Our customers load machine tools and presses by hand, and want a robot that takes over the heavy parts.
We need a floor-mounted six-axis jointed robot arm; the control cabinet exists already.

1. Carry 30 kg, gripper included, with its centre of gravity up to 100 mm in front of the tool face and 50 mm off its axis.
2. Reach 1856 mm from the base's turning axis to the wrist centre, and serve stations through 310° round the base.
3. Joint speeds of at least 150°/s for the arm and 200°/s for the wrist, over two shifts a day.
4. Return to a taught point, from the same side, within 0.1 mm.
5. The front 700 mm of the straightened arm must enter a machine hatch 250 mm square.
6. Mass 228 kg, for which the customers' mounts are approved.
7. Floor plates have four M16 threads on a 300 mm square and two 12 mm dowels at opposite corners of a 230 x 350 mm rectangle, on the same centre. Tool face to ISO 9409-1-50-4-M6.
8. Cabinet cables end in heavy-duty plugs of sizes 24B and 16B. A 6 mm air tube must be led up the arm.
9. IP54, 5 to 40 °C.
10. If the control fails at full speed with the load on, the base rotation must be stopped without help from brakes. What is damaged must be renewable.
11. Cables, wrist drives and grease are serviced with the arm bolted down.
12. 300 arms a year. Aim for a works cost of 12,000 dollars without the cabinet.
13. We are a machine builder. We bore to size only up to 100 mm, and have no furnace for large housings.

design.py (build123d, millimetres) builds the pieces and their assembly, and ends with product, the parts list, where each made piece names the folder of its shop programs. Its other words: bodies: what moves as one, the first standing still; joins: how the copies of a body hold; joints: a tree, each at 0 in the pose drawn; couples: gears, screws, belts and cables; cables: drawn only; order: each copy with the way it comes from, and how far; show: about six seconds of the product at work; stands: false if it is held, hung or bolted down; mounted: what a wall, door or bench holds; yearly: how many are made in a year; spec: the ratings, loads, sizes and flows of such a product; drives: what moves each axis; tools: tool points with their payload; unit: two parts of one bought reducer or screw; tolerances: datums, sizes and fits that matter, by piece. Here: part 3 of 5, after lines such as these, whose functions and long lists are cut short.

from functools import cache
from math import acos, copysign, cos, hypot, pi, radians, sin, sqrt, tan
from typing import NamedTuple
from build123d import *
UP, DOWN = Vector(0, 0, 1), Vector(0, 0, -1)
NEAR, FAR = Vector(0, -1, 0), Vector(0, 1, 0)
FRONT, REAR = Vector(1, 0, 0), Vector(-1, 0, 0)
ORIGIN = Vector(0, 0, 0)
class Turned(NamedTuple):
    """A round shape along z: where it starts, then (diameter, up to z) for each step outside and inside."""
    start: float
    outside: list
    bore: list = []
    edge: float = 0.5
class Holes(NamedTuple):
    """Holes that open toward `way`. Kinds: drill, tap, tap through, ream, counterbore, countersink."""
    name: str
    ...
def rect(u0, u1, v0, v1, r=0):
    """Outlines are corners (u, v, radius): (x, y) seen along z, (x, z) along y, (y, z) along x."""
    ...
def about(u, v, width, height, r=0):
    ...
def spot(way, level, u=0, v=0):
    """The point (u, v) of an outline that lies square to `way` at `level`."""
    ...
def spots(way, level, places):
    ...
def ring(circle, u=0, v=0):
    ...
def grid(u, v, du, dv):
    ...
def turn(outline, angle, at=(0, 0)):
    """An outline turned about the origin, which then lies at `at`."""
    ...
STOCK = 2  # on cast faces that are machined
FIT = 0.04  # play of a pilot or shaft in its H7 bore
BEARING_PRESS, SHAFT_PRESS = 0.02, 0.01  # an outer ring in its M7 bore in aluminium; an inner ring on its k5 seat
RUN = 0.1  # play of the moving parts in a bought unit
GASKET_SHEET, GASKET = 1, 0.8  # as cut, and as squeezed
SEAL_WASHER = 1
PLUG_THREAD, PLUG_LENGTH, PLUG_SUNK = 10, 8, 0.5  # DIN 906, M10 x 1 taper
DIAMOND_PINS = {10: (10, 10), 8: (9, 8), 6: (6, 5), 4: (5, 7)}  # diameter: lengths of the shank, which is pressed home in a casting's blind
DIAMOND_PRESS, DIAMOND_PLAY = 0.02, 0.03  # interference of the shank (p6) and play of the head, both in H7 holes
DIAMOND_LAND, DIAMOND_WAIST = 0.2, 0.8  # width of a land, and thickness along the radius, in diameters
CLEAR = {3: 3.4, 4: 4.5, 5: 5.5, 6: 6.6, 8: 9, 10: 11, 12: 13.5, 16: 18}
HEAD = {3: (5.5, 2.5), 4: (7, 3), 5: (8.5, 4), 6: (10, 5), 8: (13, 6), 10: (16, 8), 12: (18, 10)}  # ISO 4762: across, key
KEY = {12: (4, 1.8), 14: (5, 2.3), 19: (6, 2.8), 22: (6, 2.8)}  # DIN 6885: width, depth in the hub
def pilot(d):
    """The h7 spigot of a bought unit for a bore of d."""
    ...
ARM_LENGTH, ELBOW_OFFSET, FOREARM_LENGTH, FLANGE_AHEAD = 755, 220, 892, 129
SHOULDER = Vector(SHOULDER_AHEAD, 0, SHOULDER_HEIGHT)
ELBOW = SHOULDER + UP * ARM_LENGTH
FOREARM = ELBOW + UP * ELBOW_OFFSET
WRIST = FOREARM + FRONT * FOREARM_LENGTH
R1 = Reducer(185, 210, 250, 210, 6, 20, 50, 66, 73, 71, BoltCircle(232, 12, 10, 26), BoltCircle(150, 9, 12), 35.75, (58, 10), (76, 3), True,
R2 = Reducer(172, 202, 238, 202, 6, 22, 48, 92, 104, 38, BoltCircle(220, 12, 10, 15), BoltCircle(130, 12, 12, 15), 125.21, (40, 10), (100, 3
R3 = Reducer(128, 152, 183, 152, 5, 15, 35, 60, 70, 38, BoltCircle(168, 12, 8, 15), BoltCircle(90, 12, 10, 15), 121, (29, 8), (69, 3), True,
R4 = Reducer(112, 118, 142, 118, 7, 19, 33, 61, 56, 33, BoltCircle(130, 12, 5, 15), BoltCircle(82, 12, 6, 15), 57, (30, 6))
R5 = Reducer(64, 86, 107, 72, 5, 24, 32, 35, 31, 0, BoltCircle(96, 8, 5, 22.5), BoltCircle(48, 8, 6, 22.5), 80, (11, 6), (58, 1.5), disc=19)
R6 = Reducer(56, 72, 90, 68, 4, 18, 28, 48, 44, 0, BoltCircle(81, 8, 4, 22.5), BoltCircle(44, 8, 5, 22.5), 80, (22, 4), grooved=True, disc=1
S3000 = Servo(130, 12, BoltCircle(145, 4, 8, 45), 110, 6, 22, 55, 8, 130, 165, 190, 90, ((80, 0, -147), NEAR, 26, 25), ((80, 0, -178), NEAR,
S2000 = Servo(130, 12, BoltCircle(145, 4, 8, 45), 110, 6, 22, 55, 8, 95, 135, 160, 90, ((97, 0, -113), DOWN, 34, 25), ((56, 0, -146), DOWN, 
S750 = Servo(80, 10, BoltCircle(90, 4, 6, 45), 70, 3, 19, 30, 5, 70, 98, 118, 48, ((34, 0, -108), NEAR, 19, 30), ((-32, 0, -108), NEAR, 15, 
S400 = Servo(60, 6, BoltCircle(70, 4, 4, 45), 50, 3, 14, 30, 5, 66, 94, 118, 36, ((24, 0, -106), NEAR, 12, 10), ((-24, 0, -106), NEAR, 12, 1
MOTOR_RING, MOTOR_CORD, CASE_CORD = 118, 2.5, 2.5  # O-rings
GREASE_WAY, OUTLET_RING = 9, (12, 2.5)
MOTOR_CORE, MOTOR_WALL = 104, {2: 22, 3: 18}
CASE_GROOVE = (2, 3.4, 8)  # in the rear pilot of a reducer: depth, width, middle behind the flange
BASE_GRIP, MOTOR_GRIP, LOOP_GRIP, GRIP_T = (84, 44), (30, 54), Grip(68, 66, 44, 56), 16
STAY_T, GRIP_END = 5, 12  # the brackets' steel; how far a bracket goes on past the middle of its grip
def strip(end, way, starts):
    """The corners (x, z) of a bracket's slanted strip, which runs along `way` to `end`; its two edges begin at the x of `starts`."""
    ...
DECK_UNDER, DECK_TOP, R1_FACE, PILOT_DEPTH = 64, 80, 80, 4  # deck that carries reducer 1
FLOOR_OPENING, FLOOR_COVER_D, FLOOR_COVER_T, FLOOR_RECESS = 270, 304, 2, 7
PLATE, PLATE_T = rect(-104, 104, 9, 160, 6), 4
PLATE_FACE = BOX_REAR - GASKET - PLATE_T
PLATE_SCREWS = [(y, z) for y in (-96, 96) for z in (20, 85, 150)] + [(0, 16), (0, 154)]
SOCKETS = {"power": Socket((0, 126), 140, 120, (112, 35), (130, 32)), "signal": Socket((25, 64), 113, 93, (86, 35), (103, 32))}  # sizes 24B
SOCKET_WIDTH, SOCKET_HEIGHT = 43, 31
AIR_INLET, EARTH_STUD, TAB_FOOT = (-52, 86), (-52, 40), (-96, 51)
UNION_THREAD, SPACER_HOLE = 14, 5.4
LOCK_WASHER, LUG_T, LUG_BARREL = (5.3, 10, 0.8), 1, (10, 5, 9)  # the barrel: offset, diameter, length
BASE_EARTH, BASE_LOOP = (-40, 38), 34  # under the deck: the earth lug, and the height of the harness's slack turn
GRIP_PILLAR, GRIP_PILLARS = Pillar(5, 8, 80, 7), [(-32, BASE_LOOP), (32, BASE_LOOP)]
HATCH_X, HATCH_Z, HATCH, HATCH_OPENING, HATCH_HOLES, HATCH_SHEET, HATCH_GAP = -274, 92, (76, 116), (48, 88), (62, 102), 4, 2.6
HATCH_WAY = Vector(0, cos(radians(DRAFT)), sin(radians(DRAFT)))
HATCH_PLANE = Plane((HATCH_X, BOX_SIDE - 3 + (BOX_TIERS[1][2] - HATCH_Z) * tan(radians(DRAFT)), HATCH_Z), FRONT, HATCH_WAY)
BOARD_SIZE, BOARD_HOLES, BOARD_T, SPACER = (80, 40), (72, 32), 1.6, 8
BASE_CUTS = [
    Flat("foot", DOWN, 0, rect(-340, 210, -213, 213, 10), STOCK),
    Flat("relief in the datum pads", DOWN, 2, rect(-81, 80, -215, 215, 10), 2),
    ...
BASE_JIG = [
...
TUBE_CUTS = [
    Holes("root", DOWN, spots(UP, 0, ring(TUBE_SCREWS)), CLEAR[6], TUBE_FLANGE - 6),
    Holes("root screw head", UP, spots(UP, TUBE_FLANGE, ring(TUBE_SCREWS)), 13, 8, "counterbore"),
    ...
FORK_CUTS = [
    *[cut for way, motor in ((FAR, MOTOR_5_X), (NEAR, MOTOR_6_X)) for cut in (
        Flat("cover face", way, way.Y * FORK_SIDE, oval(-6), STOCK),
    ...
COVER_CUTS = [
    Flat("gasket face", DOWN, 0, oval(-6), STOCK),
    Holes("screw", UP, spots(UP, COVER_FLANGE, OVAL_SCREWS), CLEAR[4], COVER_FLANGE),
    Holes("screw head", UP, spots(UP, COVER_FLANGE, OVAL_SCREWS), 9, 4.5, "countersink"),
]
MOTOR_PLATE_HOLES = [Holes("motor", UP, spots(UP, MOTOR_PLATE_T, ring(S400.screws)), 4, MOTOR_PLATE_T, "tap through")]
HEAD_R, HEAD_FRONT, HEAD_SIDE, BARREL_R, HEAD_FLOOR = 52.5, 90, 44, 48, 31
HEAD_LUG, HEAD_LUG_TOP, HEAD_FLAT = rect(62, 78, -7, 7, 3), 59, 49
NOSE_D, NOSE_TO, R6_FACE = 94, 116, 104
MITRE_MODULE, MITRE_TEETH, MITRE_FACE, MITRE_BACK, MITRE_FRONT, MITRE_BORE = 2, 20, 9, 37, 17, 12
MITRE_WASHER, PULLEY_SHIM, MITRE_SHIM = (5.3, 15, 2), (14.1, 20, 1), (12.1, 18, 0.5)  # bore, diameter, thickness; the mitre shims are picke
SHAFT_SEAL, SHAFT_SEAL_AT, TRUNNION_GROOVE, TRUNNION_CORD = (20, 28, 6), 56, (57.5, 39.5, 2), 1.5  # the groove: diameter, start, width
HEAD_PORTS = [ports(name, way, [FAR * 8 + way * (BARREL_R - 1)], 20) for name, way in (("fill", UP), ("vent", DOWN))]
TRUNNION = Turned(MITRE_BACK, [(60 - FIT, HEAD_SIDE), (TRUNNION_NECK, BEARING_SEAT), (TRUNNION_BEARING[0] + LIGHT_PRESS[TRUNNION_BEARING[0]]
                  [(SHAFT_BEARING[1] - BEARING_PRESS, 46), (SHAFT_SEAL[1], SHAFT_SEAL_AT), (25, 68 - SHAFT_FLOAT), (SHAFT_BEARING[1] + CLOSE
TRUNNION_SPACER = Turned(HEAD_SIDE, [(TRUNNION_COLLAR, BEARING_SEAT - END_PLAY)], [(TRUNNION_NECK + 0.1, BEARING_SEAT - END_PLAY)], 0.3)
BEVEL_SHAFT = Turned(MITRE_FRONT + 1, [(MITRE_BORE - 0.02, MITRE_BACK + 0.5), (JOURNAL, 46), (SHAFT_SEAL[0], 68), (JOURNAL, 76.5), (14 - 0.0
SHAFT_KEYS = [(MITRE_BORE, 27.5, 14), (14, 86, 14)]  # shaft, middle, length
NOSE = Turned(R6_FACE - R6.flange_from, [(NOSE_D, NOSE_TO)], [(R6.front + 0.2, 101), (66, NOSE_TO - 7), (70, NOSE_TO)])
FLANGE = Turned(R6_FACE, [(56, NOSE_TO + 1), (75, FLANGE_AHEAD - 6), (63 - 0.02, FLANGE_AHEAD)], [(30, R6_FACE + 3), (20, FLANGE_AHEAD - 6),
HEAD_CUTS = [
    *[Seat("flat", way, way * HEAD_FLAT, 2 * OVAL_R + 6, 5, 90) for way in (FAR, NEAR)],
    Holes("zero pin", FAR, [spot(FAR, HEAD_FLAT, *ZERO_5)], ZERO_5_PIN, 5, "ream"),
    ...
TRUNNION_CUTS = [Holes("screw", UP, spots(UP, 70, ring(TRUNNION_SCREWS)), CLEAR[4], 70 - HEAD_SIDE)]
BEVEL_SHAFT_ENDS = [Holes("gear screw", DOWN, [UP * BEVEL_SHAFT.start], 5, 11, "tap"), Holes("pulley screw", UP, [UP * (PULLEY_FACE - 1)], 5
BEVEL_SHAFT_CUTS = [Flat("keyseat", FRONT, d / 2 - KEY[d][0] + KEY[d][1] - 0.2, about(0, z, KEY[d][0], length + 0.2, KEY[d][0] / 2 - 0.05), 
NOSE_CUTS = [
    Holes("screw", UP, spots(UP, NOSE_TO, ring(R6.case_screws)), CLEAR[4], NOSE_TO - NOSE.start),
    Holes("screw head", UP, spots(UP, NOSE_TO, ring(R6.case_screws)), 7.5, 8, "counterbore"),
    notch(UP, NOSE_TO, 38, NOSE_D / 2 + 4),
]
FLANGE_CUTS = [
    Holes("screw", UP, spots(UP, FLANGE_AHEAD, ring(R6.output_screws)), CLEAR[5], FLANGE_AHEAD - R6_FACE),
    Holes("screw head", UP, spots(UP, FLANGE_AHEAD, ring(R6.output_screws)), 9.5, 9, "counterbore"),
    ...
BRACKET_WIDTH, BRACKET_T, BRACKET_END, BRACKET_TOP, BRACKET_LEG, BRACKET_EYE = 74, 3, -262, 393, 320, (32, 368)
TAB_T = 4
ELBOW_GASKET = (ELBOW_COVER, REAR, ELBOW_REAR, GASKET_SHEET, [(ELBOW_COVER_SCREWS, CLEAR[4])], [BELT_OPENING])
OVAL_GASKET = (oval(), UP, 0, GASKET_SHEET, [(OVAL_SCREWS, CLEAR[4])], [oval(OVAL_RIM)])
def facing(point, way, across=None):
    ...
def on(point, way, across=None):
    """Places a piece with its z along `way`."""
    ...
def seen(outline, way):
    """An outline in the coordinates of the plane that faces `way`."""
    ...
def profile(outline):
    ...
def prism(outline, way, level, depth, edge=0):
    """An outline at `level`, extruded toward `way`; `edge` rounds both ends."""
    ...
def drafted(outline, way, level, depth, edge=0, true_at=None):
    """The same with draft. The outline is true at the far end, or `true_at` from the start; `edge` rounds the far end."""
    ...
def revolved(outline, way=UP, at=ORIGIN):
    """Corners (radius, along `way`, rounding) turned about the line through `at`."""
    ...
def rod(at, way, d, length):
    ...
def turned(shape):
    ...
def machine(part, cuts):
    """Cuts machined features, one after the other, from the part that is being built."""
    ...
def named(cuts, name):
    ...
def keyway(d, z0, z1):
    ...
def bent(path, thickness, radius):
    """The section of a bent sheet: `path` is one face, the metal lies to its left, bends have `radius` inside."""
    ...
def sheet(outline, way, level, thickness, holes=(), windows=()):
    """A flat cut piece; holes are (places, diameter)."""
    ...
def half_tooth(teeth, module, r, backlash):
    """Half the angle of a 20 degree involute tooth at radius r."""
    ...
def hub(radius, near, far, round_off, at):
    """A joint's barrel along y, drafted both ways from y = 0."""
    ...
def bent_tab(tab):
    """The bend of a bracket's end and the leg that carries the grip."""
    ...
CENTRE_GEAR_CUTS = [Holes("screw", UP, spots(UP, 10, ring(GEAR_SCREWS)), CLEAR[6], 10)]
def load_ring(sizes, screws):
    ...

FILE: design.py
def make_elbow_load_ring():
    return load_ring(LOAD_RINGS[3], R3.output_screws)


def make_root_load_ring():
    return load_ring(LOAD_RINGS[4], R4.output_screws)


def make_head_load_ring():
    return load_ring(LOAD_RINGS[5], R5.output_screws)


def make_fork_load_ring():
    return load_ring(FORK_RING, FORK_SCREWS)


def cap_groove(bore):
    """Diameter, start and width of the groove of a cap that goes into `bore`."""
    depth, width, start = CAP_GROOVE
    return bore - 2 * depth, start, width


def cap_blank(shape, bore):
    d, start, width = cap_groove(bore)
    with BuildPart() as part:
        add(turned(shape))
        add(revolved(rect(d / 2, bore / 2, start, start + width)), mode=Mode.SUBTRACT)
    return part.part


def make_shoulder_cap():
    with BuildPart() as part:
        add(cap_blank(LOWER_CAP, LOWER_CAP_D))
        machine(part, LOWER_CAP_CUTS + [CAP_VENT])
    return part.part


def make_elbow_cap():
    with BuildPart() as part:
        add(cap_blank(UPPER_CAP, UPPER_CAP_D))
        machine(part, [CAP_VENT])
    return part.part


def bar_blank():
    """An arc about axis 3; each end lies flat on the face of the buffer that meets it."""
    (rear, _), (lower, _) = ELBOW_BUFFERS
    behind_buffers = rect(rear.X - BUFFER_H, 200, 0, 200), rect(0, 200, lower.Z - BUFFER_H, 200)
    with BuildPart() as part:
        with BuildSketch(facing(Vector(0, HUB_SEAT + BAR_T, ARM_LENGTH), NEAR)):
            Circle(BAR_OUTER)
            Circle(BAR_INNER, mode=Mode.SUBTRACT)
            add(profile(rect(-200, 200, -200, -60)), mode=Mode.INTERSECT)
            add([profile(turn(outline, angle)) for outline, angle in zip(behind_buffers, BAR_ANGLES)], mode=Mode.SUBTRACT)
        extrude(amount=BAR_T)
    return part.part


def make_stop_bar():
    with BuildPart() as part:
        add(bar_blank())
        machine(part, BAR_CUTS)
    return part.part


def make_outrigger():
    """The foot lies on z = 0; the grip sits on the face y = 0."""
    top = OUTRIGGER_Y - ENTRY_FACE + GRIP_END
    with BuildPart() as part:
        add(prism(bent([(0, top), (0, 0), (OUTRIGGER_FOOT, 0)], STAY_T, STAY_T), FRONT, -LOOP_GRIP.width / 2, LOOP_GRIP.width))
        add([rod(at, UP, CLEAR[6], STAY_T) for at in spots(UP, 0, OUTRIGGER_SCREWS)], mode=Mode.SUBTRACT)
        machine(part, OUTRIGGER_CUTS)
    return part.part


def make_hose_clamp():
    section = bent([(-CLAMP_END, 0), (-CLAMP_R, 0), (-CLAMP_R, CLAMP_HEIGHT), (CLAMP_R, CLAMP_HEIGHT), (CLAMP_R, 0), (CLAMP_END, 0)], CLAMP_T, CLAMP_T)
    crown = [(u, v, CLAMP_CROWN + v - CLAMP_HEIGHT if v >= CLAMP_HEIGHT else r) for u, v, r in section]
    with BuildPart() as part:
        add(prism(crown, NEAR, CLAMP_WIDTH / 2, CLAMP_WIDTH))
        with Locations((-CLAMP_SPAN / 2, 0), (CLAMP_SPAN / 2, 0)):
            Hole(CLEAR[4] / 2)
    return part.part


# ================================================================ elbow


@cache
def elbow_skin():
    back = MOTOR_3_FACE + STOCK
    with BuildPart() as part:
        add(drafted(ELBOW_BOX, NEAR, 0, -ELBOW_NEAR, 3))
        add(drafted(ELBOW_BOX, FAR, 0, ELBOW_FAR, 3, -ELBOW_NEAR))
        add(revolved([(0, 190), (SNOUT_R, 190), (SNOUT_R, SNOUT_FACE + STOCK), (0, SNOUT_FACE + STOCK)], FRONT, UP * ELBOW_OFFSET))
        for outline, near in ((ELBOW_CHIN, 78), (BUFFER_BOSS, 76.5), (ELBOW_STEP, 44), (ELBOW_GUSSET, 34), (ELBOW_BEAM, 44), (BEAM_END, 48), (ELBOW_BLOCK, 30), (ZERO_LUG, STOCK - HUB_FACE)):
            add(drafted(outline, NEAR, 0, near, 2))
            add(drafted(outline, FAR, 0, back, 0, near))
        add(hub(ELBOW_HUB_R, HUB_FACE - STOCK, back, 3, ORIGIN))
        add(drafted(BELT_CASE, FAR, 0, BELT_CASE_FAR, 3))
    return part.part


@cache
def elbow_rooms():
    """Belt room and reducer room of axis 4, and grease room of axis 3"""
    with BuildPart() as box:
        add(prism(BELT_ROOM, FRONT, ELBOW_REAR + 14, BULKHEAD[0] - ELBOW_REAR - 14, 3))
        add(prism(BELT_OPENING, REAR, ELBOW_REAR + 20, 27))
        add(prism([(-91, 127, 8), (-91, 300, 8), (65, 300, 8), (65, 127, 8)], FRONT, BULKHEAD[1] + 4, 191 - BULKHEAD[1] - 4, 5) & prism([(118, 127), (168, 127), (200, 152), (200, 310), (100, 310), (100, 139)], FAR, -100, 200))
        add(prism([(-38, 98, 6), (-38, 140, 6), (-4, 140, 6), (-4, 98, 6)], FRONT, 118, 56, 5))
        add(revolved([(0, 90), (29.5, 90), (29.5, 180), (56, 180), (56, SNOUT_FACE + STOCK), (0, SNOUT_FACE + STOCK)], FRONT, UP * ELBOW_OFFSET))
        add(prism(about(-10, 277, 110, 28, 12), FRONT, 90, 30))
        add(prism(about(*ELBOW_ENTRY, *SMALL_WINDOW, 8), NEAR, BELT_CASE_FAR, 20))
        add(rod(spot(FRONT, 90, *MOTOR_4), FRONT, 62, 26))
    inner, core = MOTOR_3_FACE - MOTOR_WALL[3], MOTOR_CORE / 2
    joint = revolved([(0, HUB_FACE - STOCK), (89, HUB_FACE - STOCK), (89, R3_SEAT - STOCK), (73, R3_SEAT - STOCK), (73, -25), (90, -25, 3), (90, inner - 5, 3), (67, inner - 5), (66, inner), (core, inner),
                      (core, MOTOR_3_FACE + STOCK), (0, MOTOR_3_FACE + STOCK)], FAR)
    return box.part, joint


def make_elbow_casing():
    with BuildPart() as part:
        add(elbow_skin())
        for room in elbow_rooms():
            add(room, mode=Mode.SUBTRACT)
        machine(part, ELBOW_CUTS + ELBOW_JIG)
    return part.part


COVER_T = 4
ELBOW_COVER_CUTS = [Holes("screw head", REAR, spots(REAR, ELBOW_REAR - GASKET - COVER_T, ELBOW_COVER_SCREWS), 9, 4.5, "countersink")]


def make_elbow_cover():
    with BuildPart() as part:
        add(sheet(ELBOW_COVER, REAR, ELBOW_REAR - GASKET, COVER_T, [(ELBOW_COVER_SCREWS, CLEAR[4])]))
        machine(part, ELBOW_COVER_CUTS)
    return part.part


def make_elbow_gasket():
    return sheet(*ELBOW_GASKET)


def elbow_strip(end):
    """The outline of the elbow's bracket, from its foot to `end`."""
    rear, front, top = ELBOW_BRACKET
    return [(front, top, 6), (rear, top, 6), *strip(end, ELBOW_TAB.way, (rear, front))]


def make_elbow_bracket():
    with BuildPart() as part:
        add(sheet(elbow_strip(ELBOW_TAB.back(3 * STAY_T)), FAR, BELT_CASE_FAR, STAY_T, [(ELBOW_BRACKET_SCREWS, CLEAR[6])]))
        add(bent_tab(ELBOW_TAB))
        machine(part, ELBOW_BRACKET_CUTS)
    return part.part


def make_clamp_plate():
    return sheet(about(0, 0, CLAMP_PLATE, CLAMP_PLATE, 6), UP, 0, CLAMP_PLATE_T, [([(0, 0)], CLAMP_PLATE_BORE), (ring(S750.screws), CLEAR[S750.screws.size])])


def guard_blank():
    return sheet(GUARD, FRONT, GUARD_FACE, GUARD_T, [(PILLARS, CLEAR[4]), ([AXIS_4], SLEEVE_4.outside[0][0] + 0.4)])


def make_belt_guard():
    with BuildPart() as part:
        add(guard_blank())
        machine(part, GUARD_CUTS)
    return part.part


def make_input_tube():
    with BuildPart() as part:
        add(turned(INPUT_TUBE))
        machine(part, INPUT_TUBE_CUTS)
    return part.part


def make_forearm_sleeve():
    return turned(SLEEVE_4)


# ================================================================ pulleys: z = 0 is the outer end, which the loose flange is screwed to

GROOVE_DEPTH, GROOVE_R, GROOVE_FLANK, GROOVE_TIP = 2.16, 1.56, 7, 0.48  # the standard groove for HTD 5M: depth, bottom radius, angle of each flank, tip radius


def tip_r(pulley):
    return pulley.teeth * BELT_PITCH / (2 * pi) - 0.57


def flange_d(pulley):
    return round(2 * tip_r(pulley)) + 6


def groove_side(pulley):
    """One side of the groove that lies on x: its bottom, both ends of its flank, and where its rounded tip runs into the rim."""
    rim, along = tip_r(pulley), FRONT.rotate(Axis.Z, GROOVE_FLANK)
    out, bottom = UP.cross(along), FRONT * (rim - GROOVE_DEPTH)
    start = bottom + FRONT * GROOVE_R + out * GROOVE_R
    end = start + along * (sqrt((rim - GROOVE_TIP) ** 2 - (start.dot(out) + GROOVE_TIP) ** 2) - start.dot(along))
    return bottom, start, end, (end + out * GROOVE_TIP).normalized() * rim


def pulley_blank(pulley):
    bore = [(pulley.bore, PILOT_FLOOR), (PULLEY_PILOT, pulley.length)] if pulley is INPUT_PULLEY else [(pulley.bore, pulley.length)]
    return Turned(0, [(2 * tip_r(pulley), TOOTH_LENGTH), (flange_d(pulley), TOOTH_LENGTH + PULLEY_FLANGE), (pulley.hub, pulley.length)], bore, 0.3)


def toothed(pulley):
    bottom, start, end, land = groove_side(pulley)
    with BuildSketch() as gap:
        with BuildLine():
            RadiusArc(bottom, start, GROOVE_R)
            Line(start, end)
            RadiusArc(end, land, -GROOVE_TIP)
            Polyline(land, land + FRONT, (land.X + 1, 0))
            mirror(about=Plane.XZ)
        make_face()
    with BuildPart() as part:
        add(turned(pulley_blank(pulley)))
        with BuildSketch():
            with PolarLocations(0, pulley.teeth):
                add(gap.sketch)
        extrude(amount=TOOTH_LENGTH, mode=Mode.SUBTRACT)
        if pulley is INPUT_PULLEY:
            machine(part, INPUT_PULLEY_CUTS)
        else:
            add(keyway(pulley.bore, 0, pulley.length), mode=Mode.SUBTRACT)
    return part.part


INPUT_PULLEY_CUTS = [Holes("screw", DOWN, spots(UP, 0, ring(PULLEY_SCREWS)), CLEAR[4], PILOT_FLOOR)]


def loose_flange(pulley):
    with BuildPart() as part:
        with BuildSketch():
            Circle(flange_d(pulley) / 2)
            Circle(pulley.bore / 2 if pulley is INPUT_PULLEY else CLEAR[5] / 2, mode=Mode.SUBTRACT)
            if pulley is INPUT_PULLEY:
                with Locations(*ring(PULLEY_SCREWS)):
                    Circle(CLEAR[4] / 2, mode=Mode.SUBTRACT)
        extrude(amount=-LOOSE_FLANGE)
    return part.part


def make_elbow_pulley():
    return toothed(MOTOR_4_PULLEY)


def make_input_pulley():
    return toothed(INPUT_PULLEY)


def make_motor_pulley():
    return toothed(MOTOR_PULLEY)


def make_wrist_pulley():
    return toothed(WRIST_PULLEY)


def make_elbow_pulley_flange():
    return loose_flange(MOTOR_4_PULLEY)


def make_input_pulley_flange():
    return loose_flange(INPUT_PULLEY)


def make_motor_pulley_flange():
    return loose_flange(MOTOR_PULLEY)


def make_wrist_pulley_flange():
    return loose_flange(WRIST_PULLEY)


# ================================================================ forearm


@cache
def root_casting():
    rear, front = -3 - STOCK, ROOT_LENGTH + STOCK
    with BuildPart() as part:
        add(revolved([(0, rear), (SNOUT_R + 0.3, rear), (SNOUT_R - 0.2, ROOT_FLANGE, 1), (ROOT_WAIST + 2, ROOT_FLANGE, ROOT_BLEND + 1), (ROOT_WAIST, front), (48.5, front),
                      (47, ROOT_WEB + STOCK, 3), (0, ROOT_WEB + STOCK)]))
        rib = drafted(rect(60, 85, -ROOT_RIB / 2, ROOT_RIB / 2, 2), UP, ROOT_FLANGE - 2, front - ROOT_FLANGE + 2, 0, 25)
        rib &= revolved([(0, ROOT_FLANGE - 2), (SNOUT_R - 0.4, ROOT_FLANGE - 2), (TUBE_FLANGE_R - 0.4, front), (0, front)])
        add([rib.rotate(Axis.Z, 90 * k) for k in range(4)])
        along_ribs = part.edges().filter_by(lambda edge: edge.bounding_box().size.Z > ROOT_LENGTH / 2)
        fillet(along_ribs.filter_by(lambda edge: abs(hypot(edge.center().X, edge.center().Y) - ROOT_WAIST) < 2), ROOT_BLEND)
    return part.part


def make_forearm_root():
    with BuildPart() as part:
        add(root_casting())
        machine(part, ROOT_CUTS)
    return part.part


TUBE_OUTSIDE = [(TUBE_R - FIT / 2 - 0.6, -SPIGOT), (TUBE_R - FIT / 2, 0.6 - SPIGOT), (TUBE_R - FIT / 2, 0), (TUBE_FLANGE_R - 0.6, 0), (TUBE_FLANGE_R, 0.6),
                (TUBE_FLANGE_R, TUBE_FLANGE - 1), (TUBE_FLANGE_R - 1, TUBE_FLANGE), (TUBE_R, TUBE_FLANGE, 3), (TUBE_R, TUBE_SHOULDER - 0.3), (TUBE_R - 0.3, TUBE_SHOULDER),
                ((FORK_PILOT - FIT) / 2, TUBE_SHOULDER), ((FORK_PILOT - FIT) / 2, TUBE_LENGTH + SPIGOT - 0.6), ((FORK_PILOT - FIT) / 2 - 0.6, TUBE_LENGTH + SPIGOT)]
TUBE_INSIDE = [(CABLE_BORE / 2, TUBE_LENGTH + SPIGOT), (CABLE_BORE / 2, FORK_RING_AT - STOCK), (TUBE_R - TUBE_WALL, FORK_RING_AT - STOCK, 3), (TUBE_R - TUBE_WALL, -SPIGOT)]


def make_forearm_tube():
    with BuildPart() as part:
        add(revolved(TUBE_OUTSIDE + TUBE_INSIDE))
        machine(part, TUBE_CUTS)
    return part.part


@cache
def fork_skin():
    side = FORK_SIDE + STOCK
    with BuildPart() as part:
        for way in (NEAR, FAR):
            add(drafted(oval(), way, 0, side))
        add(revolved([(0, FORK_NECK - STOCK), (TUBE_R, FORK_NECK - STOCK), (TUBE_R, -362, 60), (TUBE_R + 12, -322), (0, -322)], FRONT))
        for way in (NEAR, FAR):
            add(drafted(oval(OVAL_RIM), -way, way.Y * side, side - CHEEK_FLOOR, 3, 0), mode=Mode.SUBTRACT)
    return part.part


@cache
def fork_rooms():
    """The throat that the head swings in; the motor room with its windows"""
    with BuildPart() as throat:
        add(prism([(FORK_THROAT, -FORK_GAP, 25), (90, -FORK_GAP), (90, FORK_GAP), (FORK_THROAT, FORK_GAP, 25)], UP, -90, 180))
        add(rod(NEAR * CHEEK_FLOOR, FAR, 80, 2 * CHEEK_FLOOR))
    with BuildPart() as motors:
        r = OVAL_R - 8
        add(prism([(-OVAL_LENGTH - 60, -r, 58), (FORK_THROAT - 8, -r, 8), (FORK_THROAT - 8, r, 8), (-OVAL_LENGTH - 60, r, 58)], FAR, -56, 112, 4))
        add(prism(rect(MOTOR_6_X - 35, MOTOR_5_X + 35, -32, 32, 4), FAR, -CHEEK_FLOOR, 2 * CHEEK_FLOOR))
        add(rod(FRONT * (FORK_NECK - STOCK), FRONT, CABLE_BORE, 50))
    return throat.part, motors.part


def make_wrist_fork():
    with BuildPart() as part:
        add(fork_skin())
        for room in fork_rooms():
            add(room, mode=Mode.SUBTRACT)
        machine(part, FORK_CUTS)
    return part.part


@cache
def cover_casting():
    with BuildPart() as part:
        add(drafted(oval(), UP, -STOCK, COVER_FLANGE + STOCK, 1))
        add(drafted(oval(OVAL_RIM), UP, COVER_FLANGE - 1, COVER_HEIGHT - COVER_FLANGE + 1))
        chamfer(part.faces().sort_by(Axis.Z)[-1].edges(), COVER_BEVEL)
        fillet(part.faces().sort_by(Axis.Z)[-1].edges(), 3)
    return part.part, drafted(oval(OVAL_RIM + COVER_WALL), UP, -STOCK, COVER_HEIGHT - COVER_WALL + STOCK, COVER_BEVEL)


def make_oval_cover():
    skin, room = cover_casting()
    with BuildPart() as part:
        add(skin)
        add(room, mode=Mode.SUBTRACT)
        machine(part, COVER_CUTS)
    return part.part


def make_oval_gasket():
    return sheet(*OVAL_GASKET)


def motor_plate_blank():
    """The slots let the motor slide to tension its belt."""
    with BuildPart() as part:
        with BuildSketch():
            RectangleRounded(*MOTOR_PLATE, 8)
            Circle(S400.pilot / 2 + 0.15, mode=Mode.SUBTRACT)
            with Locations(*grid(0, 0, *PLATE_SLOTS)):
                SlotOverall(11.5, CLEAR[5], mode=Mode.SUBTRACT)
        extrude(amount=MOTOR_PLATE_T)
    return part.part


def make_motor_plate():
    with BuildPart() as part:
        add(motor_plate_blank())
        machine(part, MOTOR_PLATE_HOLES)
    return part.part


# ================================================================ wrist head


@cache
def head_casting():
    side = HEAD_SIDE + STOCK
    with BuildPart() as skin:
        add(revolved([(0, -side), (BARREL_R - 1, -side, 3), (BARREL_R - 1, side, 3), (0, side)], FAR))
        add(revolved([(0, 0), (40, 0), (46, 50, 10), (HEAD_R, 60, 10), (HEAD_R, HEAD_FRONT + STOCK), (0, HEAD_FRONT + STOCK)], FRONT))
        add(drafted(HEAD_LUG, UP, 40, HEAD_LUG_TOP - 40, 1.5))
    with BuildPart() as room:
        add(rod(NEAR * (side + 10), FAR, 54, side + 10 + HEAD_FLOOR - STOCK))
        add(rod(ORIGIN, FRONT, 52, HEAD_FRONT + STOCK))
        add(rod(FRONT * 40, FRONT, 56, HEAD_FRONT + STOCK - 40))
    return skin.part, room.part


def make_wrist_head():
    skin, room = head_casting()
    with BuildPart() as part:
        add(skin)
        add(room, mode=Mode.SUBTRACT)
        machine(part, HEAD_CUTS + HEAD_PORTS)
    return part.part


def make_trunnion():
    d, start, width = TRUNNION_GROOVE
    with BuildPart() as part:
        add(turned(TRUNNION))
        add(revolved(rect(d / 2, d / 2 + TRUNNION_CORD, start, start + width)), mode=Mode.SUBTRACT)
        machine(part, TRUNNION_CUTS)
    return part.part


def make_trunnion_spacer():
    return turned(TRUNNION_SPACER)


def make_bevel_shaft():
    with BuildPart() as part:
        add(turned(BEVEL_SHAFT))
        machine(part, BEVEL_SHAFT_ENDS + BEVEL_SHAFT_CUTS)
    return part.part


def make_nose_ring():
    with BuildPart() as part:
        add(turned(NOSE))
        machine(part, NOSE_CUTS)
    return part.part


def make_tool_flange():
    with BuildPart() as part:
        add(turned(FLANGE))
        machine(part, FLANGE_CUTS)
    return part.part

# ================================================================ bought parts


@cache
def make_screw(size, length, head="ISO4762"):
    """The origin is where the head bears; on a countersunk screw, its top."""
    r, (across, key) = size / 2, HEAD[size]
    shank = [(0, -length), (r - 0.45, -length), (r, 0.45 - length)]
    if head == "ISO10642":
        top, key, crown = 0, size * 0.62, [(r, -0.62 * size), (1.12 * size, 0)]
    elif head == "ISO7380":
        top, key, crown = 0.55 * size, size * 0.62, [(r, 0), (0.95 * size, 0), (0.95 * size, 0.08 * size), (0.75 * size, 0.35 * size), (0.4 * size, 0.55 * size)]
    else:
        top, crown = size, [(r, 0), (across / 2, 0), (across / 2, 0.9 * size), (0.45 * across, size)]
    with BuildPart() as part:
        add(revolved(shank + crown + [(0, top)]))
        with BuildSketch(Plane.XY.offset(top)):
            RegularPolygon(key / 2, 6, major_radius=False)
        extrude(amount=-0.45 * size, mode=Mode.SUBTRACT)
    return part.part


def make_dowel(d, length):
    return turned(Turned(0, [(d, length)], edge=0.6))


def make_diamond_pin(d):
    """The round shank lies below z = 0 and the head above it, with its lands toward y."""
    (shank, head), land, waist = DIAMOND_PINS[d], DIAMOND_LAND * d / 2, DIAMOND_WAIST * d / 2
    flank, r = [(land, -d / 2), (waist, 0), (land, d / 2)], (d + DIAMOND_PRESS) / 2
    with BuildPart() as part:
        add(turned(Turned(0, [(d - DIAMOND_PLAY, head)], edge=0.6)))
        add(prism(flank + [(-u, -v) for u, v in flank], UP, 0, head), mode=Mode.INTERSECT)
        add(revolved([(0, -shank), (r - 0.6, -shank), (r, 0.6 - shank), (r, 0), (0, 0)]))
    return part.part


def make_washer(bore, d, thickness):
    return turned(Turned(0, [(d, thickness)], [(bore, thickness)], 0))


def make_o_ring(bore, cord):
    with BuildPart() as part:
        Torus((bore + cord) / 2, cord / 2)
    return part.part


def make_lip_seal(bore, d, width):
    """As it is before fitting: the lip is smaller than its shaft, the rim larger than its bore."""
    lip, rim, wall = bore / 2 - 0.4, d / 2 + 0.12, (d - bore) / 7
    return revolved([(lip, 1), (lip + wall, 0), (rim - 0.6, 0), (rim, 0.6), (rim, width - 0.6), (rim - 0.6, width), (rim - wall, width), (rim - wall, 2.5),
                     (lip + 1.25 * wall, 2.5), (lip + 1.25 * wall, width - 2), (lip, width - 2)])


def race(bearing):
    return bearing[0] + 0.32 * (bearing[1] - bearing[0])


def make_inner_ring(bearing):
    bore, _, width = bearing
    return turned(Turned(0, [(race(bearing), 0.3 * width), (race(bearing) + 2, 0.7 * width), (race(bearing), width)], [(bore, width)], 0.3))


def make_outer_ring(bearing, play=0):
    """With `play`, it slides in an H7 bore and the bearing takes no thrust."""
    _, d, width = bearing
    inside = race(bearing) + RUN
    return turned(Turned(0, [(d - play, width)], [(inside, 0.3 * width - RUN / 2), (inside + 2, 0.7 * width + RUN / 2), (inside, width)], 0.3))


def shaft_key(d, z0, z1):
    width, depth = KEY[d]
    return prism(about(0, (z0 + z1) / 2, width - 0.02, z1 - z0, width / 2 - 0.05), FRONT, d / 2 + depth - 0.2 - width, width)


def make_key(d, length):
    return shaft_key(d, -length / 2, length / 2)


def make_screw_plug():
    """DIN 906: it has no head, and seals in its thread. The origin is the mouth of its hole."""
    with BuildPart() as part:
        add(turned(Turned(-PLUG_SUNK - PLUG_LENGTH, [(PLUG_THREAD, -PLUG_SUNK)])))
        with BuildSketch():
            RegularPolygon(2.5, 6, major_radius=False)
        extrude(amount=-5, mode=Mode.SUBTRACT)
    return part.part


def make_pillar(pillar):
    size, across, length, threads = pillar
    with BuildPart() as part:
        with BuildSketch():
            RegularPolygon(across / 2, 6, major_radius=False)
        extrude(amount=length)
        add(rod(ORIGIN, DOWN, size, threads))
        add(rod(UP * length, DOWN, size, threads + 4), mode=Mode.SUBTRACT)
    return part.part


def make_buffer(d):
    return revolved([(0, -10), (4, -10), (4, 0), (d / 2, 0), (d / 2, BUFFER_H, 2), (0, BUFFER_H)])


def make_spacer():
    """Blind self-clinching standoff; z = 0 is the plate's inner face."""
    with BuildPart() as part:
        add(turned(Turned(-PLATE_T, [(SPACER_HOLE + 0.1, 1.5 - PLATE_T), (SPACER_HOLE - 0.04, SPACER)], edge=0.2)))
        add(rod(UP * SPACER, DOWN, 3, 6), mode=Mode.SUBTRACT)
    return part.part


def make_air_union():
    """Push-in bulkhead union for a 6 mm tube, M14 x 1."""
    with BuildPart() as part:
        add(turned(Turned(-16, [(12, -10), (UNION_THREAD, 0), (14, 12), (11, 17)], [(6.1, -6), (4, 7), (6.1, 17)], 0.3)))
        with BuildSketch():
            RegularPolygon(8.5, 6, major_radius=False)
        extrude(amount=6)
        add(rod(ORIGIN, UP, 4, 6), mode=Mode.SUBTRACT)
    return part.part


def make_nut(size, across, height):
    with BuildPart() as part:
        with BuildSketch():
            RegularPolygon(across / 2, 6, major_radius=False)
            Circle(size / 2, mode=Mode.SUBTRACT)
        extrude(amount=height)
    return part.part


def make_socket(socket):
    """Heavy-duty bulkhead socket with its insert and two locking levers."""
    long, wide = socket.cutout
    with BuildPart() as part:
        add(prism(about(0, 0, socket.length, SOCKET_WIDTH, 4), UP, GASKET, 4))
        add(prism(about(0, 0, socket.hood, SOCKET_WIDTH, 4), UP, GASKET, SOCKET_HEIGHT - GASKET))
        add(prism(about(0, 0, socket.hood - 8, SOCKET_WIDTH - 8, 3), DOWN, SOCKET_HEIGHT, 12), mode=Mode.SUBTRACT)
        add(prism(about(0, 0, long - 8, wide - 2, 2), UP, -16, SOCKET_HEIGHT + 12))
        add([prism(about(side * (socket.hood + 3) / 2, 0, 5, 20, 2), UP, 12, 14) for side in (-1, 1)])
        add([rod(at, UP, CLEAR[4], 4) for at in spots(UP, GASKET, grid(0, 0, *socket.holes))], mode=Mode.SUBTRACT)
    return part.part


def make_socket_gasket(socket):
    return sheet(about(0, 0, socket.length, SOCKET_WIDTH, 4), UP, 0, GASKET_SHEET, [(grid(0, 0, *socket.holes), CLEAR[4])], [about(0, 0, *socket.cutout, 3)])


def make_earth_lug():
    """Angled ring terminal for M5."""
    offset, d, length = LUG_BARREL
    with BuildPart() as part:
        add(sheet(rect(-5, offset + d / 2 + 1, -5, 5, 4), UP, 0, LUG_T, [([(0, 0)], LOCK_WASHER[0])]))
        add(rod(FRONT * offset, UP, d, length))
    return part.part


def make_cable_entry(size, holes, cables):
    """Split frame with a rubber insert that grips and seals each of `cables`, given by place and diameter."""
    with BuildPart() as part:
        add(prism(about(0, 0, *size, 6), UP, 0, ENTRY_T))
        fillet(part.faces().sort_by(Axis.Z)[-1].edges(), 2)
        add([rod(at, UP, CLEAR[5], ENTRY_T) for at in spots(UP, 0, grid(0, 0, *holes))], mode=Mode.SUBTRACT)
        add([rod(at, UP, d, ENTRY_T) for at, d in cables], mode=Mode.SUBTRACT)
    return part.part


def grip_screws(grip):
    return [Vector(side * grip.span / 2, grip.height - grip.stand, 0) for side in (-1, 1)]


def make_cable_grip(grip, cables):
    """The cables run along z; the foot lies toward -y."""
    with BuildPart() as part:
        add(sheet(rect(-grip.width / 2, grip.width / 2, -grip.stand, grip.height - grip.stand, 1), UP, -GRIP_T / 2, GRIP_T, [([(at.X, at.Y)], d) for at, d in cables]))
        add([rod(at, NEAR, CLEAR[5], grip.height) for at in grip_screws(grip)], mode=Mode.SUBTRACT)
    return part.part


def make_flat_grip(size, screws, cables):
    """A split block whose screws lie beside its cables, along z."""
    return sheet(about(0, 0, *size, 3), UP, 0, GRIP_T, [(screws, CLEAR[5]), *[([(at.X, at.Y)], d) for at, d in cables]])


def make_base_grip(cables):
    return make_flat_grip(BASE_GRIP, [(y, z - BASE_LOOP) for y, z in GRIP_PILLARS], cables)


def make_motor_grip(cables):
    return make_flat_grip(MOTOR_GRIP, [(x - MOTOR_GRIP_AT.X, y - MOTOR_GRIP_AT.Y) for x, y in MOTOR_GRIP_SCREWS], cables)


def make_grommet(cables):
    """As it is before fitting: larger than its bore, which squeezes it onto the cables."""
    d, length = GROMMET
    with BuildPart() as part:
        add(turned(Turned(0, [(d + 0.6, length)], edge=1)))
        add([rod(at, UP, d, length) for at, d in cables], mode=Mode.SUBTRACT)
    return part.part


def make_wrist_plug():
    """Plug and socket, latched together, each with a cord grip; the socket has two ears."""
    (length, width, height), (latch, across, high), (ear, thickness) = WRIST_PLUG, PLUG_LATCH, PLUG_EAR
    with BuildPart() as part:
        add(prism(about(0, height / 2, width, height, 1), FRONT, -length / 2, length))
        add(prism(about(0, height / 2, across, high, 1), FRONT, 2 - latch, latch))
        for u, v in seen(PLUG_EARS, REAR):
            add(sheet(about(u, v * 0.7, ear, abs(v) + ear / 2, 3), UP, 0, thickness, [([(u, v)], CLEAR[3])]))
    return part.part


# ---------------------------------------------------------------- servo motors: the flange face is z = 0, the shaft points along z


def motor_section(servo):
    """The frame's square, its corners hollowed for the screws."""
    with BuildSketch() as sketch:
        Rectangle(servo.frame, servo.frame)
        with PolarLocations(servo.screws.d / 2 + 10, 4, 45):
            SlotOverall(20 + 2 * HEAD[servo.screws.size][0] * 0.75, 2 * HEAD[servo.screws.size][0] * 0.75, mode=Mode.SUBTRACT)
    return sketch.sketch


def plug_end(plug):
    at, way, _, length = plug
    return Vector(at) + way * length


def add_plugs(servo, z0, z1):
    """The angled sockets between z0 and z1, each with its keyed plug."""
    for at, way, d, length in (servo.power_plug, servo.encoder_plug):
        if z0 < at[2] < z1:
            at, out = Vector(at), FRONT * (1 if at[0] > 0 else -1)
            add(prism(about(at.Y, at.Z, d, d, 2), out, out.X * servo.encoder / 4, abs(at.X) + d / 2 - servo.encoder / 4))
            add(rod(at, way, d * 0.85, length))


def rotor_drum(servo):
    return round(servo.frame * 0.5), -servo.stator_to + 10, -servo.flange - 8


def make_stator(servo):
    d, z0, z1 = rotor_drum(servo)
    with BuildPart() as part:
        add(prism(about(0, 0, servo.frame, servo.frame, servo.frame / 13), DOWN, 0, servo.flange))
        extrude(motor_section(servo), servo.stator_to, DOWN)
        add(turned(Turned(-2, [(pilot(servo.pilot), servo.shoulder - 0.5)])))
        add(turned(Turned(-servo.stator_to, [(servo.shaft + RUN, z0 - RUN), (d + 1, z1 + RUN), (servo.shaft + 6 + RUN, servo.shoulder)], edge=0)), mode=Mode.SUBTRACT)
        add([rod(at, DOWN, servo.screws.size if servo.tapped else CLEAR[servo.screws.size], servo.flange) for at in spots(UP, 0, ring(servo.screws))], mode=Mode.SUBTRACT)
        if servo.frame == 130:
            add(groove(MOTOR_RING, MOTOR_CORD), mode=Mode.SUBTRACT)
    return part.part


def make_rotor(servo):
    d, z0, z1 = rotor_drum(servo)
    with BuildPart() as part:
        add(turned(Turned(6 - servo.length, [(8, -servo.brake_to), (servo.shaft, z0), (d, z1), (servo.shaft + 6, servo.shoulder), (servo.shaft - 0.02, servo.shaft_length)], edge=0.3)))
        add(shaft_key(servo.shaft, servo.shoulder + 4, servo.shaft_length - 2))
        add(rod(UP * servo.shaft_length, DOWN, servo.end_thread, 2.5 * servo.end_thread), mode=Mode.SUBTRACT)
    return part.part


def make_brake(servo):
    with BuildPart() as part:
        extrude(motor_section(servo).moved(Pos(Z=-servo.stator_to)), servo.brake_to - servo.stator_to, DOWN)
        chamfer(part.faces().sort_by(Axis.Z)[-1].edges(), 0.6)
        add_plugs(servo, -servo.brake_to, -servo.stator_to)
        add(rod(ORIGIN, DOWN, servo.shaft + 0.4, servo.length), mode=Mode.SUBTRACT)
    return part.part


def make_encoder(servo):
    with BuildPart() as part:
        add(turned(Turned(-servo.length, [(servo.encoder, -servo.brake_to)], edge=2)))
        add_plugs(servo, -servo.length, -servo.brake_to)
        add(rod(ORIGIN, DOWN, 8.4, servo.length - 5), mode=Mode.SUBTRACT)
    return part.part


def groove(bore, cord):
    """For an O-ring in the face z = 0, squeezed by a fifth."""
    r = (bore + cord) / 2
    return revolved(rect(r - 0.68 * cord, r + 0.68 * cord, -0.8 * cord, 0))


# ---------------------------------------------------------------- reducers: the output face is z = 0, the input lies toward -z


def case_holes(r):
    return [Holes("case", UP, spots(UP, -r.flange_from, ring(r.case_screws)), CLEAR[r.case_screws.size], r.flange_to - r.flange_from)]


def output_holes(r):
    size = r.output_screws.size
    dowel = [Holes("dowel", UP, [Vector(r.dowel[0], 0, 0)], r.dowel[1], r.dowel[1] + 2)] if r.dowel else []
    return [Holes("output", UP, spots(UP, 0, ring(r.output_screws)), size, 2 * size, "tap through")] + dowel


INPUT_SHAFT, INPUT_4_END = {R4: 50, R5: 19, R6: 19}, -22


def make_case(r):
    """Pin ring or circular spline, with the outer races of the main bearing."""
    bore, races = r.output + 2 * RUN, r.case_from + 4
    closed = [(INPUT_SHAFT[r] + RUN, -r.length - 1)] if r.disc else []
    with BuildPart() as part:
        add(turned(Turned(-r.case_to, [(pilot(r.rear), -r.flange_to), (r.flange, -r.flange_from), (pilot(r.front), -r.case_from)],
                          closed + [(bore, -races - 8 - RUN), (bore + 3, -races + RUN), (bore, -r.case_from)])))
        if r.grooved:
            depth, width, behind = CASE_GROOVE
            add(revolved(about(r.rear / 2, -r.flange_to - behind, 2 * depth, width)), mode=Mode.SUBTRACT)
        machine(part, case_holes(r))
    return part.part


def case_ring(r):
    return r.rear - 2 * CASE_GROOVE[0]


def make_output(r):
    """Carrier with its discs and crankshafts, or flexspline on the inner ring of the crossed-roller bearing."""
    d, races = pilot(r.output), r.case_from + 4
    bores = {R1: [(r.hollow, -18), (57, 0)], R4: [(INPUT_SHAFT[R4] + RUN, INPUT_4_END), (r.hollow, 0)]}
    bore = [(r.output - 3, -r.disc), (r.hollow, 0)] if r.disc else bores.get(r, [(r.hollow, 0)])
    with BuildPart() as part:
        add(turned(Turned(-r.length, [(d, -races - 8), (d + 3, -races), (d, 0)], bore)))
        if r is R6:
            add(turned(Turned(-1, [(30 - FIT, 2.5)])))
        if r.ring:
            add(groove(*r.ring), mode=Mode.SUBTRACT)
        if r.outlet:
            add(rod(Vector(r.outlet), DOWN, GREASE_WAY, r.length), mode=Mode.SUBTRACT)
        if r is R1:
            add(groove(*OUTLET_RING).moved(Pos(r.outlet)), mode=Mode.SUBTRACT)
        machine(part, output_holes(r))
    return part.part


SUN_HOLES = [Holes("gear", DOWN, spots(UP, R1_FACE - GEAR_UNDER, ring(GEAR_SCREWS)), 6, 12, "tap through")]
INPUT_4_HOLES = [Holes("tube", DOWN, spots(UP, INPUT_FACE - R4_FACE, ring(INPUT_SCREWS)), 4, 7, "tap through")]


def make_sun_gear():
    """Hollow input gear of reducer 1, with seats for the centre gear and its bearing."""
    depth = lambda z: R1_FACE - z
    with BuildPart() as part:
        add(turned(Turned(depth(GEAR_BEARING_AT + 10), [(GEAR_BEARING[0] + SHAFT_PRESS, depth(GEAR_BEARING_AT)), (76 - FIT, depth(GEAR_UNDER)), (102, depth(GEAR_UNDER - 12)), (R1.hollow - RUN, -18 - RUN)],
                          [(57, -18 - RUN)])))
        machine(part, SUN_HOLES)
    return part.part


def make_input_gear(length):
    """Input gear of reducers 2 and 3, on the motor's shaft; z = 0 is the motor's flange."""
    with BuildPart() as part:
        add(turned(Turned(S3000.shoulder + 1, [(R2.hollow - 2, 60), (26, length)], [(S3000.shaft, S3000.shaft_length), (CLEAR[8], length)])))
        add(keyway(S3000.shaft, 0, S3000.shaft_length), mode=Mode.SUBTRACT)
    return part.part


def make_hollow_input():
    """Input shaft of reducer 4, with a flange for the input tube."""
    face, end = INPUT_FACE - R4_FACE, INPUT_4_END - RUN
    with BuildPart() as part:
        add(turned(Turned(face - 3, [(40 - FIT, face), (70, face + 7), (INPUT_SHAFT[R4], end)], [(34, end)])))
        machine(part, INPUT_4_HOLES)
    return part.part


def make_wave_generator(r):
    """The key of reducer 6 is loose, so that a shim goes on before it."""
    d, shoulder, end = input_end(r)
    _, middle, length = SHAFT_KEYS[0]
    with BuildPart() as part:
        add(turned(Turned(end, [(d - 0.02, shoulder), (INPUT_SHAFT[r], -r.length + 1), (r.output - 3.5, -r.length + 9)], edge=0.3)))
        if r is R5:
            add(shaft_key(d, end + 2, shoulder - 2))
        else:
            add(shaft_key(d, middle - R6_FACE - length / 2, middle - R6_FACE + length / 2), mode=Mode.SUBTRACT)
        add(rod(UP * end, UP, 5, 12), mode=Mode.SUBTRACT)
    return part.part


def input_end(r):
    """Diameter, shoulder and end of the input shaft of reducers 5 and 6."""
    if r is R5:
        return WRIST_PULLEY.bore, R5_FACE - PULLEY_FACE + WRIST_PULLEY.length, R5_FACE - PULLEY_FACE + 1
    return MITRE_BORE, MITRE_BACK - R6_FACE, MITRE_FRONT + 1 - R6_FACE


def make_mitre_gear():
    """Straight mitre gear; the apex of its cone is the origin."""
    pitch_r, m = MITRE_MODULE * MITRE_TEETH / 2, MITRE_MODULE
    cone, h = pitch_r * sqrt(2), sqrt(0.5)
    toe, back = 1 - MITRE_FACE / cone, MITRE_BACK - MITRE_SHIM[2]
    heel = lambda height, scale=1: ((pitch_r + height * h) * scale, (pitch_r - height * h) * scale)
    flank = []
    for height in (-1.25 * m, -0.6 * m, 0, 0.55 * m, 1.2 * m):
        r, angle = cone + height, pi / (MITRE_TEETH * sqrt(2)) - half_tooth(MITRE_TEETH * sqrt(2), m, cone + height, 0.16)
        flank.append((r * sin(angle), heel(r * cos(angle) - cone)))
    section = [Vector(x, y, z) for y, (x, z) in flank] + [Vector(x, -y, z) for y, (x, z) in flank[::-1]]
    gap = Solid.make_loft([Wire.make_polygon([p * scale for p in section]) for scale in (toe - 0.08, 1.05)], ruled=True)
    with BuildPart() as part:
        add(revolved([(MITRE_BORE / 2, MITRE_FRONT), (10, MITRE_FRONT), heel(-1.7 * m, toe), heel(m, toe), heel(m), heel(-2 * m), (16, 24), (16, back - 1), (9.5, back - 1),
                      (9.5, back), (MITRE_BORE / 2 + 0.4, back), (MITRE_BORE / 2, back - 0.4)]))
        add([gap.rotate(Axis.Z, 360 * k / MITRE_TEETH) for k in range(MITRE_TEETH)], mode=Mode.SUBTRACT)
        add(keyway(MITRE_BORE, 0, MITRE_BACK), mode=Mode.SUBTRACT)
    return part.part


def make_belt(driver, driven, centres):
    """The belt's back, round a pulley at the origin and one on x, without its teeth"""
    def loop(out):
        a, b = tip_r(driver) + out, tip_r(driven) + out
        c = (a - b) / centres
        s = sqrt(1 - c * c)
        with BuildLine() as line:
            ThreePointArc((a * c, a * s), (-a, 0), (a * c, -a * s))
            Line((a * c, -a * s), (centres + b * c, -b * s))
            ThreePointArc((centres + b * c, -b * s), (centres + b, 0), (centres + b * c, b * s))
            Line((centres + b * c, b * s), (a * c, a * s))
        return line.wire()
    with BuildPart() as part:
        extrude(Face(loop(BELT_T), [loop(0.01)]), BELT_WIDTH, UP)
    return part.part


# ================================================================ places

AT_SHOULDER, AT_ELBOW, AT_WRIST = Pos(SHOULDER), Pos(ELBOW), Pos(WRIST)
REDUCER_AT = {
    1: on(UP * R1_FACE, DOWN), 2: on(SHOULDER + FAR * OUTPUT_FACE, NEAR), 3: on(ELBOW + FAR * OUTPUT_FACE, NEAR),
    4: on(ROOT_AT, FRONT), 5: on(WRIST + FAR * R5_FACE, NEAR), 6: on(WRIST + FRONT * R6_FACE, FRONT)}
MOTOR_AT = {
    1: on(spot(UP, MOTOR_1_FACE, *MOTOR_1), DOWN, NEAR), 2: on(SHOULDER + FAR * MOTOR_2_FACE, NEAR, DOWN), 3: on(ELBOW + FAR * MOTOR_3_FACE, NEAR),
    4: on(ELBOW + spot(REAR, BULKHEAD[1], *MOTOR_4), REAR, DOWN), 5: on(WRIST + Vector(MOTOR_5_X, CHEEK_SEAT, 0), FAR, UP), 6: on(WRIST + Vector(MOTOR_6_X, -CHEEK_SEAT, 0), NEAR, DOWN)}
SERVOS = {1: S3000, 2: S3000, 3: S2000, 4: S750, 5: S400, 6: S400}
REDUCERS = {1: R1, 2: R2, 3: R3, 4: R4, 5: R5, 6: R6}
CASE_1_AT = REDUCER_AT[1] * Rot(Z=-2 * R1.case_screws.first)
PINION_TURN, GEAR_TURN = Rot(Z=MOTOR_1_ANGLE + 180 + 180 / PINION_TEETH), Rot(Z=MOTOR_1_ANGLE)  # a tooth stands in a gap
PINION_AT = Pos(*MOTOR_1, MOTOR_1_FACE - S3000.shoulder - PINION.outside[-1][1]) * PINION_TURN
ROTOR_1_AT = Pos(*MOTOR_1, MOTOR_1_FACE) * PINION_TURN * Rot(X=180)
GEAR_AT, SUN_AT = Pos(Z=GEAR_UNDER) * GEAR_TURN, GEAR_TURN * REDUCER_AT[1]
PULLEY_AT = {n: MOTOR_AT[n] * on(UP * (SERVOS[n].shoulder + MOTOR_PULLEY.length), DOWN) for n in (4, 5, 6)}
DRIVEN_AT = {4: on(FOREARM + FRONT * PULLEY_4_FACE, FRONT), 5: on(WRIST + FAR * PULLEY_FACE, NEAR), 6: on(WRIST + NEAR * PULLEY_FACE, FAR)}
BELT_AT = {n: on(PULLEY_AT[n].position + way * 1, way, DRIVEN_AT[n].position - PULLEY_AT[n].position) for n, way in ((4, FRONT), (5, NEAR), (6, FAR))}
BELT_CENTRES = {n: (DRIVEN_AT[n].position - PULLEY_AT[n].position).length for n in BELT_AT}
ON_AXIS_5, ON_AXIS_6 = on(WRIST, NEAR), on(WRIST, FRONT)
MITRE_TURN = Rot(Z=180 / MITRE_TEETH)
ON_ROOT, ON_TUBE, ON_INPUT_TUBE = on(ROOT_AT, FRONT), on(TUBE_AT, FRONT), on(FOREARM + FRONT * INPUT_TUBE_AT, FRONT)
ON_CHEEKS = [on(WRIST + way * FORK_SIDE, way) for way in (FAR, NEAR)]
ON_MOTOR_PLATES = [on(MOTOR_AT[n].position, way) for n, way in ((5, FAR), (6, NEAR))]
ON_SOCKETS = {name: on(spot(REAR, PLATE_FACE, *socket.at), REAR) for name, socket in SOCKETS.items()}
ON_HATCH = on(HATCH_PLANE.origin + HATCH_WAY * (HATCH_GAP + PLATE_T), -HATCH_WAY)
ON_BOARD = ON_HATCH * Pos(Z=PLATE_T + SPACER) * Rot(Z=90)
ON_EARTHS = [on(spot(FRONT, PLATE_FACE + PLATE_T, *EARTH_STUD), FRONT), on(spot(UP, DECK_UNDER, *BASE_EARTH), DOWN, REAR), on(SHOULDER + spot(FAR, ENTRY_FACE, *ARM_EARTH), FAR)]
ON_TAB = on(spot(REAR, PLATE_FACE, *TAB_FOOT), REAR, NEAR)
LOAD_RING_AT = {n: REDUCER_AT[n] * Pos(Z=web) for n, web in ((2, OUTPUT_FACE - R2_HEADS), (3, OUTPUT_FACE - R3_HEADS), (4, ROOT_WEB), (5, R5_FACE - HEAD_FLOOR))}
ON_LOAD_RING = {n: at * Pos(Z=LOAD_RINGS[n][2]) for n, at in LOAD_RING_AT.items()}
ON_TURRET_ENTRY, ON_ELBOW_ENTRY = Pos(*TURRET_ENTRY, TOWER_TOP), on(ELBOW + spot(FAR, BELT_CASE_FAR, *ELBOW_ENTRY), FAR)
ON_ARM_ENTRIES = [on(SHOULDER + at, FAR) for at in spots(FAR, ENTRY_FACE, ARM_ENTRIES)]
ON_OUTRIGGERS = [on(SHOULDER + Vector(x, ENTRY_FACE, z + side * LOOP_GRIP.stand), FAR, REAR * side) for (x, z), side in zip(ARM_ENTRIES, (1, -1))]
ON_GRIP_PILLARS = [on(at, FRONT) for at in spots(FRONT, PLATE_FACE + PLATE_T, GRIP_PILLARS)]
BASE_GRIP_AT = on(Vector(PLATE_FACE + PLATE_T + GRIP_PILLAR.length, 0, BASE_LOOP), FRONT)
GRIP_AT = {name: on(at, FAR, up.cross(FAR)) for name, at, up in (
    ("turret", LOOP_2_GRIP, LOOP_2_WAY), ("lower", SHOULDER + spot(FAR, OUTRIGGER_Y, *ARM_ENTRIES[0]), DOWN),
    ("upper", SHOULDER + spot(FAR, OUTRIGGER_Y, *ARM_ENTRIES[1]), UP), ("elbow", ELBOW + LOOP_3_GRIP, LOOP_3_WAY))}
CLAMP_PLATE_AT, GROMMET_AT = MOTOR_AT[4] * Pos(Z=BULKHEAD[1] - BULKHEAD[0]), on(WRIST + FRONT * (FORK_NECK + SPIGOT), FRONT)
WRIST_PLUG_AT = {name: on(ELBOW + spot(REAR, GUARD_FACE, *at), REAR) for name, at in WRIST_PLUGS.items()}
ON_CLAMPS = [on(SHOULDER + at + UP * above, NEAR) for at, above, _ in CLAMPS]
SHAFT_BEARINGS_AT = [ON_AXIS_5 * Pos(Z=z) for z in (MITRE_BACK, 68)]

GREASE_PORTS = [(named(TURRET_JIG, "grease 1"), Location()), (named(TURRET_CUTS, "grease 2"), Location()), (named(ELBOW_CUTS, "grease 3"), AT_ELBOW), *[(port, AT_WRIST) for port in HEAD_PORTS],
                (named(BASE_JIG, "grease plug"), Location()), *[(named(ARM_CUTS, f"grease outlet {n}"), AT_SHOULDER) for n in (2, 3)]]
# The pins of axes 1 and 5 are pressed into the base and the head, the others into their reducers
DOWEL_AT = {n: REDUCER_AT[n] * on(FRONT * r.dowel[0], DOWN if n in (1, 5) else UP) for n, r in REDUCERS.items()}
DOWELS_6 = [DOWEL_AT[4], DOWEL_AT[5], ON_TUBE * Pos(*TUBE_DOWEL), ON_TUBE * on(spot(UP, TUBE_LENGTH + SPIGOT, *FORK_DOWEL), DOWN)]
INPUT_BEARING_AT = on(FOREARM + FRONT * (BULKHEAD[1] + 1 - INPUT_BEARING[2]), FRONT)


def over(holes, grip=0, frame=Location()):
    """Places of the screws for these holes, their heads `grip` above the mouths."""
    return [frame * on(mouth + holes.way * grip, holes.way) for mouth in holes.mouths]


def bolted(frame, circle, z, way=UP):
    return [frame * on(at, way) for at in spots(UP, z, ring(circle))]


def in_face(n):
    """Place of the O-ring in the output face of a reducer."""
    return REDUCER_AT[n] * Pos(Z=-0.4 * REDUCERS[n].ring[1])


def in_pilot(n):
    """Place of the O-ring in the rear pilot of a reducer."""
    return REDUCER_AT[n] * Pos(Z=-REDUCERS[n].flange_to - CASE_GROOVE[2])


def entry_screws(holes, frame=Location()):
    return over(holes, ENTRY_T, frame)


# name: standard, thread, length, body, places
SCREWS = {
    "Carrier 1 screw": ("ISO4762", 12, 35, "base", bolted(REDUCER_AT[1], R1.output_screws, R1_FACE - DECK_UNDER)),
    "Floor screw": ("ISO7380", 5, 12, "base", over(named(BASE_CUTS, "floor cover"), GASKET + FLOOR_COVER_T)),
    "Plate screw": ("ISO7380", 5, 12, "base", over(named(BASE_JIG, "connector plate"), GASKET + PLATE_T)[:len(PLATE_SCREWS)]),
    "Socket screw": ("ISO4762", 4, 10, "base", over(named(PLATE_HOLES, "socket"), GASKET + 4 + SEAL_WASHER)),
    "Blade screw": ("ISO4762", 12, 45, "base", over(BLADE_CUTS[0])),
    "Hatch screw": ("ISO7380", 4, 12, "base", over(HATCH_SCREWS, HATCH_GAP + PLATE_T)),
    "Board screw": ("ISO4762", 3, 6, "base", [ON_BOARD * Pos(*at, BOARD_T) for at in grid(0, 0, *BOARD_HOLES)]),
    "Base grip screw": ("ISO4762", 5, 25, "base", [at * Pos(Z=GRIP_PILLAR.length + GRIP_T) for at in ON_GRIP_PILLARS]),
    "Bond screw": ("ISO4762", 5, 10, None, [at * Pos(Z=LOCK_WASHER[2] + LUG_T) for at in ON_EARTHS[1:]]),
    "Tab screw": ("ISO4762", 5, 16, "base", [ON_TAB * Pos(Z=TAB_T)]),
    "Earth screw": ("ISO4762", 5, 12, "base", over(named(PLATE_HOLES, "earth stud"), SEAL_WASHER)),
    "Case 1 screw": ("ISO4762", 10, 50, "turret", over(named(TURRET_CUTS, "case 1"), R1.flange_to - R1.flange_from)),
    "Dog screw": ("ISO10642", 8, 25, "turret", over(DOG_CUTS[0])),
    "Motor grip screw": ("ISO4762", 5, 25, "turret", over(named(TURRET_JIG, "cable grip"), GRIP_T)),
    "Loop grip screw": ("ISO4762", 5, 70, None, [at * on(head, FAR) for at in GRIP_AT.values() for head in grip_screws(LOOP_GRIP)]),
    "Stay screw": ("ISO4762", 6, 14, None, over(named(TURRET_JIG, "loop bracket"), STAY_T) + over(named(ARM_CUTS, "outrigger"), STAY_T, AT_SHOULDER)
                   + over(named(ELBOW_CUTS, "loop bracket"), STAY_T, AT_ELBOW)),
    "Gear screw": ("ISO4762", 6, 20, "centre gear", over(CENTRE_GEAR_CUTS[0], 0, GEAR_AT)),
    "Pinion screw": ("ISO4762", 8, 20, "motor 1", [PINION_AT * on(DOWN * 3, DOWN)]),
    "Motor 1 screw": ("ISO4762", 8, 25, "turret", over(named(TURRET_CUTS, "motor 1"), S3000.flange)),
    "Hood screw": ("ISO4762", 6, 45, "turret", over(named(HOOD_CUTS, "screw head"), -18)),
    "Side screw": ("ISO10642", 4, 12, "turret", over(named(TURRET_CUTS, "side cover"), SIDE_COVER_T)),
    "Side plug screw": ("ISO7380", 10, 16, "turret", over(named(TURRET_CUTS, "side plug"), SIDE_COVER_T)),
    "Box screw": ("ISO7380", 4, 10, "turret", over(named(TURRET_JIG, "junction box"), BOX_T)),
    "Bracket screw": ("ISO7380", 6, 12, "turret", over(named(TURRET_CUTS, "bracket"), BRACKET_T)),
    "Turret entry screw": ("ISO4762", 5, 25, "turret", entry_screws(named(TURRET_JIG, "cable entry"))),
    "Case 2 screw": ("ISO4762", 10, 45, "turret", over(named(TURRET_CUTS, "case 2"), R2.flange_to - R2.flange_from)),
